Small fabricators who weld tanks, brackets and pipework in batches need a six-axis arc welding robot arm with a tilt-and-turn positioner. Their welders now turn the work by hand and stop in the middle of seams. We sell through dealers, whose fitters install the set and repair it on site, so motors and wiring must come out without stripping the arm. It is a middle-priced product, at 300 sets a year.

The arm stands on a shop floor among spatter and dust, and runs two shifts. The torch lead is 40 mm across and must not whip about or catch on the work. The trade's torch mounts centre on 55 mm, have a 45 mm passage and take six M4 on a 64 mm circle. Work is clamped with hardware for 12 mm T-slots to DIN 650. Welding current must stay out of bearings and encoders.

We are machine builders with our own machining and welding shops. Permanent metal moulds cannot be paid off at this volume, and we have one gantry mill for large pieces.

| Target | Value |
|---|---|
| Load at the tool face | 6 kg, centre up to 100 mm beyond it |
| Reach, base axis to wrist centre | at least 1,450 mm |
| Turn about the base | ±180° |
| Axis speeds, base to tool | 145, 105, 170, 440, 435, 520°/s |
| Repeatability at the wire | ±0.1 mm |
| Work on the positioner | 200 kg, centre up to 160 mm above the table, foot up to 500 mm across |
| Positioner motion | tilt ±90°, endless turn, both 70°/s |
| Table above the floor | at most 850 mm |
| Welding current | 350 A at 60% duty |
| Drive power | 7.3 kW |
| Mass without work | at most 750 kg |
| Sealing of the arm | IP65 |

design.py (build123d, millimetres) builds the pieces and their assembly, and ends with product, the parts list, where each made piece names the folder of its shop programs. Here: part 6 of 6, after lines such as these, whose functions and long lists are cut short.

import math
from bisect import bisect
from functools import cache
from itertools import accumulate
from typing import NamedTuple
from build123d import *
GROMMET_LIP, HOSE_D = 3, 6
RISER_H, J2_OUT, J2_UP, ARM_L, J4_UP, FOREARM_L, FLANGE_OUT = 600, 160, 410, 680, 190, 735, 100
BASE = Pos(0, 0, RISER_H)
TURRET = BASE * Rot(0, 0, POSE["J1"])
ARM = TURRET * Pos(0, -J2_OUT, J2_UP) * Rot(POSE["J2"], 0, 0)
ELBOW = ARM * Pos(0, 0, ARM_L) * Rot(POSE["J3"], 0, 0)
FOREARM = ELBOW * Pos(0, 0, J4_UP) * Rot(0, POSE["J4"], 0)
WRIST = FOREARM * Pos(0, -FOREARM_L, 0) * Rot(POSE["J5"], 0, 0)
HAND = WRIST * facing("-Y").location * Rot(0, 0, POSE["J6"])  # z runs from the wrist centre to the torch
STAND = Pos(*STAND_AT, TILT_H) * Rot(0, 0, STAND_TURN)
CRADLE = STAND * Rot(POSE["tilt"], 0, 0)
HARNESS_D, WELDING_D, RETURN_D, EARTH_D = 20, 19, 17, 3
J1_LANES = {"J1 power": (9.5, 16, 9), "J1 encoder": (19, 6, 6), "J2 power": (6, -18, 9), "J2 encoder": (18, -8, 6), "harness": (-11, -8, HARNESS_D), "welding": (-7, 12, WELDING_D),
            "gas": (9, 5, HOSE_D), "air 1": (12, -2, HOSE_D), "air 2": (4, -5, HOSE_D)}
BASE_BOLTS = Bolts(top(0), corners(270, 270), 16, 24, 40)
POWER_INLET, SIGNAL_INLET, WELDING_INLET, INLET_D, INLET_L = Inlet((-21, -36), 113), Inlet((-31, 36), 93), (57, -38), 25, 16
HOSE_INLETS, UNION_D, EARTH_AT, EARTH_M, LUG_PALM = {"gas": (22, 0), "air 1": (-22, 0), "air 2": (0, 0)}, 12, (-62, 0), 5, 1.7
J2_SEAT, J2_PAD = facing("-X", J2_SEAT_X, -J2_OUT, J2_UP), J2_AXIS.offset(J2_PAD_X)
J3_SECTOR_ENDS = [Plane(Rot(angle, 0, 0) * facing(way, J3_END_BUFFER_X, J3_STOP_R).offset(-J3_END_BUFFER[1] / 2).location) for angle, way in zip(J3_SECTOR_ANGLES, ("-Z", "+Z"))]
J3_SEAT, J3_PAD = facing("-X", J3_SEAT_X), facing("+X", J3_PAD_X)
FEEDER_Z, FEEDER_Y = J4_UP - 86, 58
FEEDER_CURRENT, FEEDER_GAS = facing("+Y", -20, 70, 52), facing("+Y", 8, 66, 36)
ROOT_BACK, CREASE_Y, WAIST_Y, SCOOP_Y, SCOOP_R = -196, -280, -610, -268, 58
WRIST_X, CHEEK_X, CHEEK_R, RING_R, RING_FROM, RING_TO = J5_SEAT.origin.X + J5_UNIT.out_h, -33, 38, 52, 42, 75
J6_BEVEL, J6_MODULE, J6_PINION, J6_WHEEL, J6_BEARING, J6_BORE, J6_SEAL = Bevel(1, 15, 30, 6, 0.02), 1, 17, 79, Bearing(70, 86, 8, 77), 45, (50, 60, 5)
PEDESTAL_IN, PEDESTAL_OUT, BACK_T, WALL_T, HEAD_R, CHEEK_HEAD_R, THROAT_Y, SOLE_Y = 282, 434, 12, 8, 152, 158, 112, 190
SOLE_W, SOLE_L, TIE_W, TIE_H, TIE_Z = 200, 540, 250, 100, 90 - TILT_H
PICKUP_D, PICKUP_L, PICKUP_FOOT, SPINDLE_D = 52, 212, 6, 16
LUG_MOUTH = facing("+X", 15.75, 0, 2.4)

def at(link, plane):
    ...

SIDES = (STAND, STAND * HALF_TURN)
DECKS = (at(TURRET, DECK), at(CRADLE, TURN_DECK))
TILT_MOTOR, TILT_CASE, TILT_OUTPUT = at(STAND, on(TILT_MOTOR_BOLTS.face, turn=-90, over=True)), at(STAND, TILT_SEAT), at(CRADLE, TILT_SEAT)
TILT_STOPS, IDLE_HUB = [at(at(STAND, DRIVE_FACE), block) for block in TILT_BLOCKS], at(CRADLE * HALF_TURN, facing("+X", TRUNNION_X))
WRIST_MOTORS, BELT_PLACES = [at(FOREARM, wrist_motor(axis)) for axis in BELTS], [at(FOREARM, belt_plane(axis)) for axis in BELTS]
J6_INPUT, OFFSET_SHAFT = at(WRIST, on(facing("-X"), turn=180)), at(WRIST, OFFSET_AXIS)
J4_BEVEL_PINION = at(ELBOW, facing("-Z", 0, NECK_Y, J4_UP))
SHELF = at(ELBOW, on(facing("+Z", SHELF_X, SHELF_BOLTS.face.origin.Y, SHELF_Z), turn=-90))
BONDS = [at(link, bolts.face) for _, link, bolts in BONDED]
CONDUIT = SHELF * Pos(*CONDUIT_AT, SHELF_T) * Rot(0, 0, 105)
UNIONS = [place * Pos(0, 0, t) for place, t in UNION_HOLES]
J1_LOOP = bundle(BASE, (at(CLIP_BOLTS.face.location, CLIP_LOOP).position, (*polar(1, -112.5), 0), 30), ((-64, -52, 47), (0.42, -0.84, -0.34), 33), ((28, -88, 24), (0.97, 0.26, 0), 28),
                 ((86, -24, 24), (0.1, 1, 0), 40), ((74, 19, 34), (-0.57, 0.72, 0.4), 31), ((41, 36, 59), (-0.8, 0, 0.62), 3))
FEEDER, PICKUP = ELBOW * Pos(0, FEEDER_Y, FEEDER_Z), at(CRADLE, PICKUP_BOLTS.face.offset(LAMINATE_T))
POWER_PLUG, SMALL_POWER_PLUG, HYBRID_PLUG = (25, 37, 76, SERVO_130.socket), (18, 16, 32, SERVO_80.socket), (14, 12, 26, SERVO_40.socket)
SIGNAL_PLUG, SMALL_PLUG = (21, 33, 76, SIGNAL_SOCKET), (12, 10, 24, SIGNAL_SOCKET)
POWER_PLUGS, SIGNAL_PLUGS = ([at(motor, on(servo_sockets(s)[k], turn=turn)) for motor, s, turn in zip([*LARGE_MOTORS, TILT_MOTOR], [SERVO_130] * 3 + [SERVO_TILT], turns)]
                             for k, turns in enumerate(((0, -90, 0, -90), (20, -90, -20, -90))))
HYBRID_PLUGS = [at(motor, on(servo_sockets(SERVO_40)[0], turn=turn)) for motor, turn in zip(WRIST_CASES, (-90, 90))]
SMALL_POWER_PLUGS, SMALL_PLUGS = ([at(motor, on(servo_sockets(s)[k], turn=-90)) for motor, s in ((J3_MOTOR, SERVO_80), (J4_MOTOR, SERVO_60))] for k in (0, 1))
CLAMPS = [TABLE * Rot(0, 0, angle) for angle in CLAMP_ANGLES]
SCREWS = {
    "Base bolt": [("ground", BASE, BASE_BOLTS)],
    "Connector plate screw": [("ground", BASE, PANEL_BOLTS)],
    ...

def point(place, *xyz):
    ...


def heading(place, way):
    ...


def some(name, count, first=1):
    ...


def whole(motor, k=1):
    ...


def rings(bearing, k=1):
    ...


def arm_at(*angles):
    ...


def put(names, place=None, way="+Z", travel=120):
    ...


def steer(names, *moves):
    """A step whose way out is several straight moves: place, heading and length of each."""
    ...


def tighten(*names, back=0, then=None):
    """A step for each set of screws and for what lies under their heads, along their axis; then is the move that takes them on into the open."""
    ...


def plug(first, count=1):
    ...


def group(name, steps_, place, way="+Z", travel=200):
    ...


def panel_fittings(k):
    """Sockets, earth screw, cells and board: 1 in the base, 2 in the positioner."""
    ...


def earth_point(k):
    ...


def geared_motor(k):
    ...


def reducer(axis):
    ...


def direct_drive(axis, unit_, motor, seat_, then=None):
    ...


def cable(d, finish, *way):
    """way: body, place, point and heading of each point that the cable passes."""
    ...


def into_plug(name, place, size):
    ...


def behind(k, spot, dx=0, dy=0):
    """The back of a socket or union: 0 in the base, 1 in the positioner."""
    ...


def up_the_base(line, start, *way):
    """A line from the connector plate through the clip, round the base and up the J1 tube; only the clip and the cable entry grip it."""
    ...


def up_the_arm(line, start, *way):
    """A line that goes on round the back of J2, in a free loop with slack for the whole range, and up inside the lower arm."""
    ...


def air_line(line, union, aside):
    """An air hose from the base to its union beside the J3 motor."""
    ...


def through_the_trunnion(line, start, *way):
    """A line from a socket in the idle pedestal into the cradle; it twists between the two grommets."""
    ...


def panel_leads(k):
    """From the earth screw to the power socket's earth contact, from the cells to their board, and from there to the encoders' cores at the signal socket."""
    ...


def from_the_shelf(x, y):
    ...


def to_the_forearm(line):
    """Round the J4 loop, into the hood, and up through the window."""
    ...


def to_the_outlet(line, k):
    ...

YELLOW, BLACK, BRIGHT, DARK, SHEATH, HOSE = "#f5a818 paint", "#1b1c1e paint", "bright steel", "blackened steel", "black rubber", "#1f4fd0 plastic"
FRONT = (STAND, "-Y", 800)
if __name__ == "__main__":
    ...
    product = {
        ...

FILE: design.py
        # Supply, all from the cabinet, the welder and the wire drum, which are left out with their lines:
        #   Eight drives on a fused 320 V link give 200 V three-phase and trip on overload: J1, J2, tilt and turn 9 A (peak 27), J3 5 A (15), J4 2.8 A (8.4), J5 and J6 1 A (3).
        #   24 V 10 A, fused: one switched output for each brake, in its motor's power cable, 4.6 A in all; the feeder, 4 A; the collision sensor's contact.
        #   5 V 1.5 A: the encoders, each on its drive's serial input. 3.6 V from the battery box on each plate, through its board, keeps the arm's six counts and the positioner's two.
        #   Earth: from each power socket one lead to its plate and one to a bare spot face on base or pedestal; a core in each motor's cable, and a lead across J4 to the forearm.
        #   The stop buttons on cabinet and pendant and the collision sensor open a two-channel circuit that cuts drives, brakes and arc.
        #   Power sockets: phases and brakes, each phase of a 130 frame on two contacts; 36 of 40 contacts in the base, 16 in the positioner.
        #   Signal sockets: encoders, feeder, gas valve and collision sensor; 30 of 42 contacts in the base, 8 in the positioner.
        #   The lower loom runs from both sockets to the plug beside J3: 24 contacts for phases and brakes, 30 for signals, one for earth. The upper loom fans out
        #   from the receptacle to J3, J4, the feeder and, through the forearm's entry, to J5 and J6. Each is made up on the bench. The sensor's lead lies in the torch cable.
        #   Welding sockets: 350 A at 60% to the feeder and the torch cable; back through work, faceplate and pickup. Feeder, torch, table and pickup are insulated from the frames.
        #   Gas: from its union to the feeder's valve and through the torch cable. Air, 6 bar: two lines to the outlets under the forearm.
        #   The air service unit is for pneumatic fixtures and has no hoses here
        "cables": [
            cable(40, SHEATH, ("elbow", FEEDER, (0, -72, J4_UP - FEEDER_Z), "-Y"), ("forearm", FOREARM, (0, SCOOP_Y - 4, 0), "-Y"), ("forearm", FOREARM, (0, -410, 32), (0, -1, 0.26)),
                  ("forearm", FOREARM, (0, -575, 54), (0, -1, -0.02)), ("wrist", HAND, (0, 0, RING_FROM + 10), "+Z"), ("hand", HAND, (0, 0, 160), "+Z")),  # torch cable

            # J1 and J2: power and brake, encoder
            up_the_base("J1 power", behind(0, POWER_INLET.spot, -12), ("turret", DECKS[0], (15, 42, 114), "+Y"), ("turret", DECKS[0], (66, 90, 96), "+X"), ("turret", DECKS[0], (166, 84, 78), "+X"),
                        ("turret", DECKS[0], (210, 36, 76), "-Y"), into_plug("turret", POWER_PLUGS[0], POWER_PLUG)),
            up_the_base("J1 encoder", behind(0, SIGNAL_INLET.spot, -16), ("turret", DECKS[0], (16, -9, 120), "+Z"), ("turret", DECKS[0], (20, 36, 170), "+Y"), ("turret", DECKS[0], (66, 78, 166), "+X"),
                        ("turret", DECKS[0], (160, 76, 164), "+X"), into_plug("turret", SIGNAL_PLUGS[0], SIGNAL_PLUG)),
            up_the_base("J2 power", behind(0, POWER_INLET.spot, 4), ("turret", TURRET, (12, -62, 458), (0, -0.5, 0.85)), ("turret", TURRET, (16, -120, 508), (0.1, -1, 0.3)),
                        into_plug("turret", POWER_PLUGS[2], POWER_PLUG)),
            up_the_base("J2 encoder", behind(0, SIGNAL_INLET.spot, -6), ("turret", TURRET, (32, -66, 446), (0.3, -0.6, 0.75)), ("turret", TURRET, (90, -112, 496), (1, -0.5, 0.4)),
                        into_plug("turret", SIGNAL_PLUGS[2], SIGNAL_PLUG)),
            # The cores for J3 to J6 and the feeder are drawn as one harness
            up_the_arm("harness", behind(0, POWER_INLET.spot, 24), ("lower arm", ARM, (-136, 164, 560), (0.6, 0.3, 0.7)), ("elbow", ELBOW, (-20, 164, 10), (0.6, -0.3, 0.7)),
                       ("elbow", CONDUIT, (0, 46, 62), "-Y")),
            cable(10, SHEATH, behind(0, SIGNAL_INLET.spot, 8), ("ground", J1_LOOP[0], (*J1_LANES["harness"][:2], 0), "+Z")),  # its branch to the signal socket
            # Welding current, gas and air
            up_the_arm("welding", behind(0, WELDING_INLET), ("lower arm", ARM, (-192, 232, 596), (0.1, 0.5, 0.8)), ("elbow", ELBOW, (-100, 262, 110), (0.6, 0, 0.8)),
                       ("elbow", FEEDER, FEEDER_CURRENT.origin, "-Y")),
            up_the_arm("gas", behind(0, HOSE_INLETS["gas"]), ("lower arm", ARM, (-187, 242, 588), (0.1, 0.5, 0.8)), ("elbow", ELBOW, (-88, 268, 100), (0.7, 0, 0.7)),
                       ("elbow", FEEDER, FEEDER_GAS.origin, "-Y")),
            air_line("air 1", UNIONS[0], 0), air_line("air 2", UNIONS[1], 10),
            # J3 and J4: power and brake, encoder
            cable(7, SHEATH, from_the_shelf(-6, -3), ("elbow", ELBOW, (114, -36, -60), "+Y"), ("elbow", ELBOW, (99, 28, -56), "+Y"), into_plug("elbow", SMALL_POWER_PLUGS[0], SMALL_POWER_PLUG)),
            cable(5, SHEATH, from_the_shelf(-5, 5), ("elbow", ELBOW, (140, -40, -54), (0.4, 1, 0)), ("elbow", ELBOW, (170, 20, -52), (0.3, 1, 0)), into_plug("elbow", SMALL_PLUGS[0], SMALL_PLUG)),
            cable(6, SHEATH, from_the_shelf(1, -7), ("elbow", ELBOW, (76, -52, -58), "-X"), into_plug("elbow", SMALL_POWER_PLUGS[1], SMALL_POWER_PLUG)),
            cable(5, SHEATH, from_the_shelf(6, -3), ("elbow", ELBOW, (72, -61, -106), (-1, 0, -0.65)), into_plug("elbow", SMALL_PLUGS[1], SMALL_PLUG)),
            # J5 and J6: one hybrid cable each; the air hoses; the feeder's lead
            cable(6, SHEATH, from_the_shelf(1, 7), *to_the_forearm("J5"), ("forearm", FOREARM, (-80, -306, -22), "+Z"), into_plug("forearm", HYBRID_PLUGS[0], HYBRID_PLUG)),
            cable(6, SHEATH, from_the_shelf(6, 3), *to_the_forearm("J6"), ("forearm", FOREARM, (-84, -297, -25), (0.3, 0.7, 0.65)), into_plug("forearm", HYBRID_PLUGS[1], HYBRID_PLUG)),
            cable(HOSE_D, HOSE, ("elbow", UNIONS[1], (0, 0, -INLET_L), "-Z"), ("elbow", ELBOW, (92, -86, -48), (-0.1, 0.2, -1)), *to_the_outlet("air 1", 0)),
            cable(HOSE_D, SHEATH, ("elbow", UNIONS[0], (0, 0, -INLET_L), "-Z"), ("elbow", ELBOW, (90, -74, -48), (-0.1, 0.2, -1)), *to_the_outlet("air 2", 1)),
            cable(5, SHEATH, from_the_shelf(0, 0), ("elbow", ELBOW, (112, -30, -70), (-0.6, 1, 0)), ("elbow", ELBOW, (50, 64, -20), (-0.2, 0.4, 1)), ("elbow", ELBOW, (62, 112, 84), "+Z"),
                  ("elbow", FEEDER, (22, 42, 30), "-X")),
            cable(4, "grey plastic", ("elbow", FEEDER, (0, -62, J4_UP - FEEDER_Z + 22), "+Z"), ("elbow", ELBOW, (14, 6, 262), (0.25, 0.1, 1)), ("elbow", ELBOW, (48, 14, 292), "+X"),
                  ("elbow", ELBOW, (64, 24, 250), (-0.2, 0.2, -1)), ("elbow", FEEDER, (22, -24, 100), "-X")),  # the collision sensor's lead
            # Earth and encoder backup
            *panel_leads(0), *panel_leads(1),
            # Positioner: turn and tilt motors, welding return
            through_the_trunnion("turn power", behind(1, POWER_INLET.spot, -6), ("cradle", CRADLE, (-146, -14, -48), "-Z"), into_plug("cradle", POWER_PLUGS[1], POWER_PLUG)),
            through_the_trunnion("turn encoder", behind(1, SIGNAL_INLET.spot, 10), ("cradle", CRADLE, (-162, 2, -50), "-Z"), ("cradle", CRADLE, (-116, -8, -156), (0.4, 0, -1)),
                                 into_plug("cradle", SIGNAL_PLUGS[1], SIGNAL_PLUG)),
            through_the_trunnion("return", behind(1, WELDING_INLET), ("cradle", CRADLE, (-122, -36, -76), (0.15, -0.1, -1)), ("cradle", CRADLE, (-122, -32, -216), "-Z"),
                                 ("cradle", CRADLE, (-62, -16, -284), (1, 0.27, 0)), ("cradle", PICKUP, (0, 0, PICKUP_L + 20), "-Z")),
            *[cable(d, SHEATH, start, *[("ground", STAND, (x, 0, TIE_Z + z), "+X") for x in (-PEDESTAL_IN, PEDESTAL_OUT + 24)],
                    ("ground", STAND, (PEDESTAL_OUT + out, 40, TIE_Z + 110), "+Z"), into_plug("ground", plugs[3], size))
              for d, start, z, out, plugs, size in ((9, behind(1, POWER_INLET.spot, 21), 3.5, 110, POWER_PLUGS, POWER_PLUG), (6, behind(1, SIGNAL_INLET.spot, -16), -4.5, 140, SIGNAL_PLUGS, SIGNAL_PLUG))],
            # Earth of base, pedestal and forearm; the first two have slack to draw their plates off
            cable(EARTH_D, "green plastic", ("ground", BONDS[0], LUG_MOUTH.origin, "+X"), ("ground", BASE, (64, 66, 136), "-Z"), ("ground", BASE, (56, 98, 104), (0, 0.6, -0.75)),
                  (*behind(0, POWER_INLET.spot, -33, -8)[:3], "+Z")),
            cable(EARTH_D, "green plastic", ("ground", BONDS[1], LUG_MOUTH.origin, "+X"), ("ground", STAND, (-350, 100, TIE_Z + 30), (-1, 0, -0.4)), (*behind(1, POWER_INLET.spot, -33, -8)[:3], "+Z")),
            cable(EARTH_D, "green plastic", from_the_shelf(-2, -8), *to_the_forearm("earth"), ("forearm", FOREARM, (-84, -314, 6), "+Z"), ("forearm", BONDS[2], LUG_MOUTH.origin, "-X")),
        ],
        "order": [
            put("Riser foot-1"), put("Riser column-1", BASE), put(some("Riser gusset", 4), BASE), put("Riser top-1", BASE), put(some("Dowel", 2), BASE),
            *group("J1", [put("Turret-1"), put("Tube seal-1", BASE), plug(1, 2), plug(13), put([f"Hollow reducer {part}-1" for part in ("case", "carrier", "centre gear")], BASE, "-Z"), *tighten("J1 case screw"),
                          put("Cable tube-1", BASE, "-Z", 160),
                          *group("base", [put("Base-1"), put("J1 stop plate-1", BASE), put(["J1 stop lever-1", *some("J1 stop buffer", 2)], BASE), put("J1 stop pivot-1", BASE),
                                          *tighten("Stop plate screw", "Stop pivot screw", "J1 buffer screw")], BASE, "-Z"),
                          *tighten("J1 carrier screw"), put("Base grommet-1", BASE, "-Z", 200), put("Tube liner-1", BASE, travel=160),
                          *group("harness clip", [put("Harness clip-1"), put("Clip insert-1", J1_LOOP[0], travel=30)], BASE, "-Z", 120), *tighten("Harness clip screw"), *earth_point(0)], BASE),
            *[steer(f"Base bolt-{k + 1}", (BASE, "+Z", 45), (BASE, (x, y, 0), 250)) for k, (x, y) in enumerate(BASE_BOLTS.spots)], put("Connector gasket-1", BASE, "+Y"),
            *group("connector plate", [put("Connector plate-1"), put(some("Bulkhead union", 3, 3), BASE, "+Y"), put(some("Union nut", 3, 3), BASE, "-Y"), *panel_fittings(1)], BASE, "+Y"),
            *tighten("Connector plate screw"), geared_motor(1), put("@geared motor 1", BASE), *tighten("J1 motor screw"),
            *direct_drive("J2", reducer("J2"), whole("Large servo", 3), at(TURRET, J2_SEAT)), put(some("J2 stop buffer", 2), TURRET, "-X"), *tighten("J2 buffer screw"), plug(3), plug(14),
            *group("lower arm", [put("Lower arm-1"), put(some("Stop block dowel", 2), ARM, "+X"), put("J2 stop block-1", ARM, "+X"), put("J3 stop buffer-1", ARM, "+X"),
                                 *tighten("Stop block screw", "J3 buffer screw")], ARM, "-X"),
            *tighten("J2 output screw"),
            *group("elbow", [
                put("Elbow housing-1"), put(rings("J4 bearing"), ELBOW, "+Y"), put("J4 clamp ring-1", ELBOW, "+Y"), *tighten("J4 bearing screw"), put("J4 front seal-1", ELBOW, "-Y"),
                *[put(f"J3 end buffer-{k + 1}", at(ELBOW, face), travel=20) for k, face in enumerate(J3_SECTOR_ENDS)],
                *group("J4 gearbox", [put([f"J4 gearbox {part}-1" for part in ("case", "input", "output")]), put(["Gearbox O-ring-1", "J4 pinion shim-1"], ELBOW),
                                      put("J4 bevel pinion-1", ELBOW), put("Bevel set screw-1", J4_BEVEL_PINION, "+Y", 15)], ELBOW, "-Z"),
                *tighten("J4 gearbox screw"), put(whole("J4 servo"), ELBOW, "-Z"), *tighten("J4 motor screw"),
                *group("J4 shaft", [put("J4 shaft-1"), put("Forearm dowel-1", ELBOW, "-Y"), *[put(name, ELBOW, "+Y") for name in ("Small dowel-1", "J4 wheel shim-1", "J4 bevel wheel-1")],
                                    *tighten("J4 wheel screw")], ELBOW, "+Y"),
                *direct_drive("J3", reducer("J3"), whole("J3 servo"), at(ELBOW, J3_SEAT)), plug(15)], ELBOW, "+X"),
            *tighten("J3 output screw"), plug(4, 2), put(["J2 hub lid-1", "J3 hub lid-1"], ARM, "-X"), *tighten("Hub lid screw"),
            *group("forearm", [put("Forearm-1"), put(["Guide tube-1", "J4 seal ring-1"], FOREARM, "+Y"), plug(7, 3), plug(22, 2), put(some("Air outlet", 2), FOREARM, "-Z", 40), *earth_point(2)], FOREARM, "-Y"),
            *tighten("Forearm root screw"), put(rings("J4 rear bearing"), ELBOW, "+Y"), put("Elbow cover-1", ELBOW, "+Y"), *tighten("Elbow cover screw"), put("J4 rear seal-1", ELBOW, "+Y"), plug(6), plug(16),
            # The wave generator takes its bearing on the bench, standing on an anvil that passes the output's bore
            *group("J5 unit", [put(["J5 wave generator-1", "J5 reducer output-1", "J5 reducer case-1"]), put(rings("Input bearing", 2), WRIST, "-X")], FOREARM, "+X", 120), *tighten("J5 case screw"),
            *group("wrist", [
                put("Wrist housing-1"), {"put": ["J6 bevel wheel-1"], "path": [[9 * v for v in heading(WRIST, "+Y")], [60 * v for v in heading(WRIST, "+X")]]}, put("J6 bevel shim-1", HAND),
                *group("pinion shaft", [put("J6 pinion shaft-1"), put(rings("Pinion bearing", 2), WRIST, "+Y"), put("Bearing spacer-1", WRIST, "+Y"), put(rings("Pinion bearing", 1), WRIST, "+Y")], WRIST, "-Y"),
                put("Wrist set screw-2", WRIST, "-X", 20), put("Bevel wheel pin-1", WRIST, "+X", 30),
                *group("input shaft", [put("J6 input shaft-1"), put(rings("Input bearing", 1), WRIST, "+X"), put("J6 bevel pinion-1", WRIST, "+X"), put("Bevel pinion pin-1", J6_INPUT, "+X", 15)], WRIST, "-X"),
                put("J6 seal-1", HAND), put("Pinion lid-1", HAND), *tighten("Pinion lid screw"),
                # The thin half is wound one tooth and pinned through the first screw's hole; that screw takes the pin's place once the gear is in mesh and the bearing clamped
                *group("J6 output", [put("J6 gear-1"), put(some("J6 gear spring", 3), HAND, "-Z"),
                                     {**put("J6 split gear-1", HAND, "-Z"), "turn": {"at": point(HAND, 0, 0, 0), "axis": heading(HAND, "-Z"), "angle": round(360 / J6_WHEEL, 2)}},
                                     put("J6 circlip-1", HAND, "-Z"), put("J6 bearing seat-1", HAND), put(rings("J6 bearing"), HAND), put("Tool flange-1", HAND),
                                     put(some("Tool flange screw", 5, 2), HAND), put("Small dowel-2", HAND)], HAND),
                put("J6 clamp ring-1", HAND), *tighten("J6 bearing screw"), put("Tool flange screw-1", HAND), plug(10), plug(17), plug(18)], WRIST, "+X"),
            *tighten("Wrist screw"), put("Wrist cap-1", WRIST, "+X"), *tighten("Wrist cap screw"),
            put("J5 pulley-1", WRIST, "-X"), *tighten("J5 pulley screw"),
            *[step for k, axis in ((1, "J5"), (2, "J6")) for step in group(f"{axis} motor", [
                put(whole("Wrist servo", k)), put(f"Motor plate-{k}", FOREARM, "-X"), *tighten(f"{axis} motor screw"), put(f"{axis} motor pulley-1", FOREARM, "-X"),
                put(f"Small set screw-{k}", BELT_PLACES[k - 1], "+X", 15), put(f"Hybrid plug-{k}", HYBRID_PLUGS[k - 1], travel=20)], FOREARM, "-X")],
            *tighten("Motor plate screw"), {"put": ["J5 belt-1"], "in_place": "wound"},
            put("J6 pulley-1", WRIST, "-X"), put("Wrist set screw-1", J6_INPUT, "+X", 36), {"put": ["J6 belt-1"], "in_place": "wound"}, plug(19),
            put("Side gasket-1", FOREARM, "-X"), put("Side cover-1", FOREARM, "-X"), *tighten("Side cover screw"),
            *[put(f"{name}-{k + 1}", place, travel=20) for name, places in (("Small power plug", SMALL_POWER_PLUGS), ("Small plug", SMALL_PLUGS)) for k, place in enumerate(places)],
            put("Forearm entry-1", FOREARM, "-Z", 40), *tighten("Forearm entry screw"),
            put("Harness bracket-1", ELBOW, "+X"), *tighten("Harness bracket screw"), put(["Harness receptacle-1", *some("Bulkhead union", 2)], SHELF, travel=45),
            put(some("Union nut", 2), SHELF, "-Z", 50), *tighten("Receptacle screw", back=30, then=(ELBOW, "+X", 200)), put("Harness connector-1", SHELF, travel=20),
            put("Feeder bracket-1", ELBOW, "+Y"), *tighten("Feeder bracket screw"), put("Feeder insulator-1", ELBOW), put("Wire feeder-1", ELBOW), *tighten("Feeder screw"),
            *group("loop guide", [put("Loop guide-1"), put("Guide grommet-1", ELBOW, travel=20)], ELBOW, "-Y", 100), *tighten("Loop guide screw"),
            put("Cable entry-1", BASE, travel=300), *tighten("Cable entry screw"), put(some("Arm grommet", 2), ARM, "+Y", 30), {"put": some("Cable tie", 3), "in_place": "tied"},
            *group("insulating disc", [put("Insulating disc-1"), put(some("Threaded bush", 4), HAND, "-Z"), put("Small dowel-3", HAND)], HAND, travel=120),
            *tighten("Insulating disc screw"), put(["Collision sensor-1", "Sensor carrier-1", "Sensor boot-1"], HAND), *tighten("Sensor screw", back=60), put(some("Sensor plug", 4), HAND),
            put(["Swan neck-1", "Neck nut-1", "Gas nozzle-1", "Contact tip-1"], HAND),
            # Each pedestal is welded by itself. The drive pedestal then lies on its back to have the reducer's seat faced and bored, and only then the tie beam joins the two.
            *group("positioner frame", [put("Tie beam-1"), *[step for k, side in ((1, "Drive"), (2, "Idle")) for step in group(f"{side.lower()} pedestal", [
                put(f"{side} cheek-1"), put(f"Pedestal sole-{k}", STAND, "-Z"), put(f"Pedestal head-{k}", SIDES[k - 1], "+X"),
                put(some("Pedestal wall", 2, 2 * k - 1), SIDES[k - 1], "+X", 200), put(f"{side} back-1", SIDES[k - 1], "+X")], SIDES[k - 1], "+X")]], STAND, "-Y", 500),
            {"group": "tilt reducer", "steps": [put(reducer("Tilt")), *group("tilt adapter", [put("Tilt motor adapter-1"), put("Tilt input seal-1", STAND, "+X")], STAND, "+X"), *tighten("Tilt adapter screw")]},
            *direct_drive("Tilt", "@tilt reducer", whole("Tilt servo"), TILT_CASE, FRONT), steer(["Tilt centre plug-1", *some("Screw plug", 2, 20)], (STAND, "-X", 40), FRONT),
            *group("drive trunnion", [put("Trunnion flange-1"), put(some("Saddle dowel", 2), STAND, "-X")], STAND, "-X", 120), tighten("Trunnion screw", back=30, then=FRONT)[0],
            put(["Air service unit-1", "Cable gland-1"], STAND, "+X"), *tighten("Air unit screw"), *earth_point(1), put("Connector gasket-2", STAND, "-X"),
            *group("socket plate", [put("Socket plate-1"), *panel_fittings(2)], STAND, "-X"),
            *tighten("Socket plate screw"), steer("Trunnion grommet-1", (STAND, "+Z", 140), (STAND, "-X", 150)),
            *[step for k, block in enumerate(TILT_STOPS, 1) for step in group(f"tilt stop {k}", [put(f"Tilt stop block-{k}"), put(f"Tilt stop buffer-{k}", block, "+Y")], STAND, "-X", 120)],
            *tighten("Tilt stop screw", back=60, then=FRONT),
            {"group": "cradle", "steps": [put("Cradle shell-1"), put(some("Saddle", 2), CRADLE, "-Z"), put("Cradle floor-1", CRADLE, "-Z"), put("Cradle rim-1", CRADLE),
                                          put("Tilt dog-1", CRADLE, "+X"), put("Trunnion grommet-2", CRADLE, "+X", 30)]}, steer("@cradle", (STAND, "-X", 28), FRONT),
            {"group": "idle trunnion", "steps": [put("Idle housing-1"), put(rings("Idle bearing"), STAND, "-X"), put("Trunnion flange-2", STAND, "+X"),
                                                 put([*some("Trunnion screw", 9, 13), *some("Trunnion screw", 2, 23)], STAND, "+X", 32)]},
            # It is let down over the saddle's pilot, which passes where the lowest screw is still out
            steer("@idle trunnion", (STAND, "-X", 5.5), (STAND, "+Z", 150), FRONT), steer("Trunnion screw-22", (STAND, "+X", 45), FRONT),
            put("Idle journal-1", STAND, "-X", 220), *tighten("Idle bearing screw", back=140), put(some("Journal dowel", 2), STAND, "-X", 170),
            put("Pedestal lid-1", STAND, "-X"), *tighten("Pedestal lid screw"),
            *[steer(some(piece, 2, 1 + 4 * k + 2 * row), (side, "-X", 110), (side, way, 260), FRONT)
              for k, side in enumerate(SIDES) for row, way in enumerate(("+Z", "-Z")) for piece in ("Saddle washer", "Saddle screw")],
            *group("table drive", [put("Table gear housing-1"), put("Tube seal-2", CRADLE, "-Z"), plug(11, 2), put([f"Hollow reducer {part}-2" for part in ("case", "carrier", "centre gear")], CRADLE),
                                   *tighten("Turn case screw"), put("Cable tube-2", CRADLE, travel=160)], CRADLE, travel=170),
            *tighten("Gear housing screw", back=60, then=FRONT), geared_motor(2), steer("@geared motor 2", (CRADLE, "-Z", 110), FRONT), *tighten("Turn motor screw", back=260, then=FRONT),
            put("Table insulator-1", CRADLE), put("Table hub-1", CRADLE), *tighten("Table hub screw"),
            steer("Pickup insulator-1", (CRADLE, "-Z", 260), FRONT), steer(["Current pickup housing-1", "Current pickup spindle-1"], (CRADLE, "-Z", 205), FRONT),
            *tighten("Pickup screw", back=260, then=FRONT), put("Cradle hatch-1", CRADLE, "-Y"), *tighten("Hatch screw"), put("Faceplate-1", CRADLE), *tighten("Faceplate screw", back=20, then=FRONT),
            *[put(f"{name}-{k + 1}", place, travel=20) for name, places in (("Power plug", POWER_PLUGS), ("Signal plug", SIGNAL_PLUGS)) for k, place in enumerate(places)],
            put("Vessel-1", STAND, "+X", 400), *[put(f"{name}-{k + 1}", place, "+X", 300) for k, place in enumerate(CLAMPS) for name in ("T-nut", "Heel block", "Strap clamp", "Clamp washer")],
            *[steer(f"{name}-{k + 1}", (place, "+Z", 70), (place, "+X", 300)) for k, place in enumerate(CLAMPS) for name in ("Heel screw", "Clamp screw")],
        ],
        "show": [
            {"move": arm_at(-1.8, 9, -4.6, 6.3, 12.5, -18.6), "seconds": 0.6},
            {"move": {"turn": 360}, "seconds": 2.2, "steady": True},  # welds the girth seam
            {"move": arm_at(-17, -4, 3, 0, 0, 0), "seconds": 0.6},
            {"move": {"tilt": -45, "turn": 441}, "seconds": 0.8},
            {"move": arm_at(-19, -6.8, 30.5, -4.7, 7.8, 6.3), "seconds": 0.5},
            {"move": {"J1": -10.4}, "seconds": 0.3},
            {"move": arm_at(-12.5, 5.4, 23.3, -7.8, 17.4, -8.4), "seconds": 0.4, "steady": True},  # welds round a branch
            {"move": arm_at(-10.6, 14.7, 16.7, -5.5, 25, -18.9), "seconds": 0.4, "steady": True},
            {"move": arm_at(-5.3, 22.7, 10.1, 1.9, 32.2, -29.8), "seconds": 0.4, "steady": True},
            {"move": arm_at(-30, -10, 5, 40, -25, 90), "seconds": 1},
        ],
        "carries": [{"on": ["Faceplate-1"], "newtons": 2000}],  # at full tilt the rated torque holds the table's own 180 N m and this, with its centre 160 above the plate
        "stands": False,
        "mounted": ["Riser foot-1", "Pedestal sole-1", "Pedestal sole-2"],  # by four M20 floor anchors each, which are left out
        "spec": {"grams": 677000, "watts": 7300, "ip": 65},
    }
    for screw, sets in SCREWS.items():
        for k, (owner, _, bolts) in enumerate(sets):
            product["bodies"][owner] += some(screw, len(bolts.spots), 1 + k * len(bolts.spots))
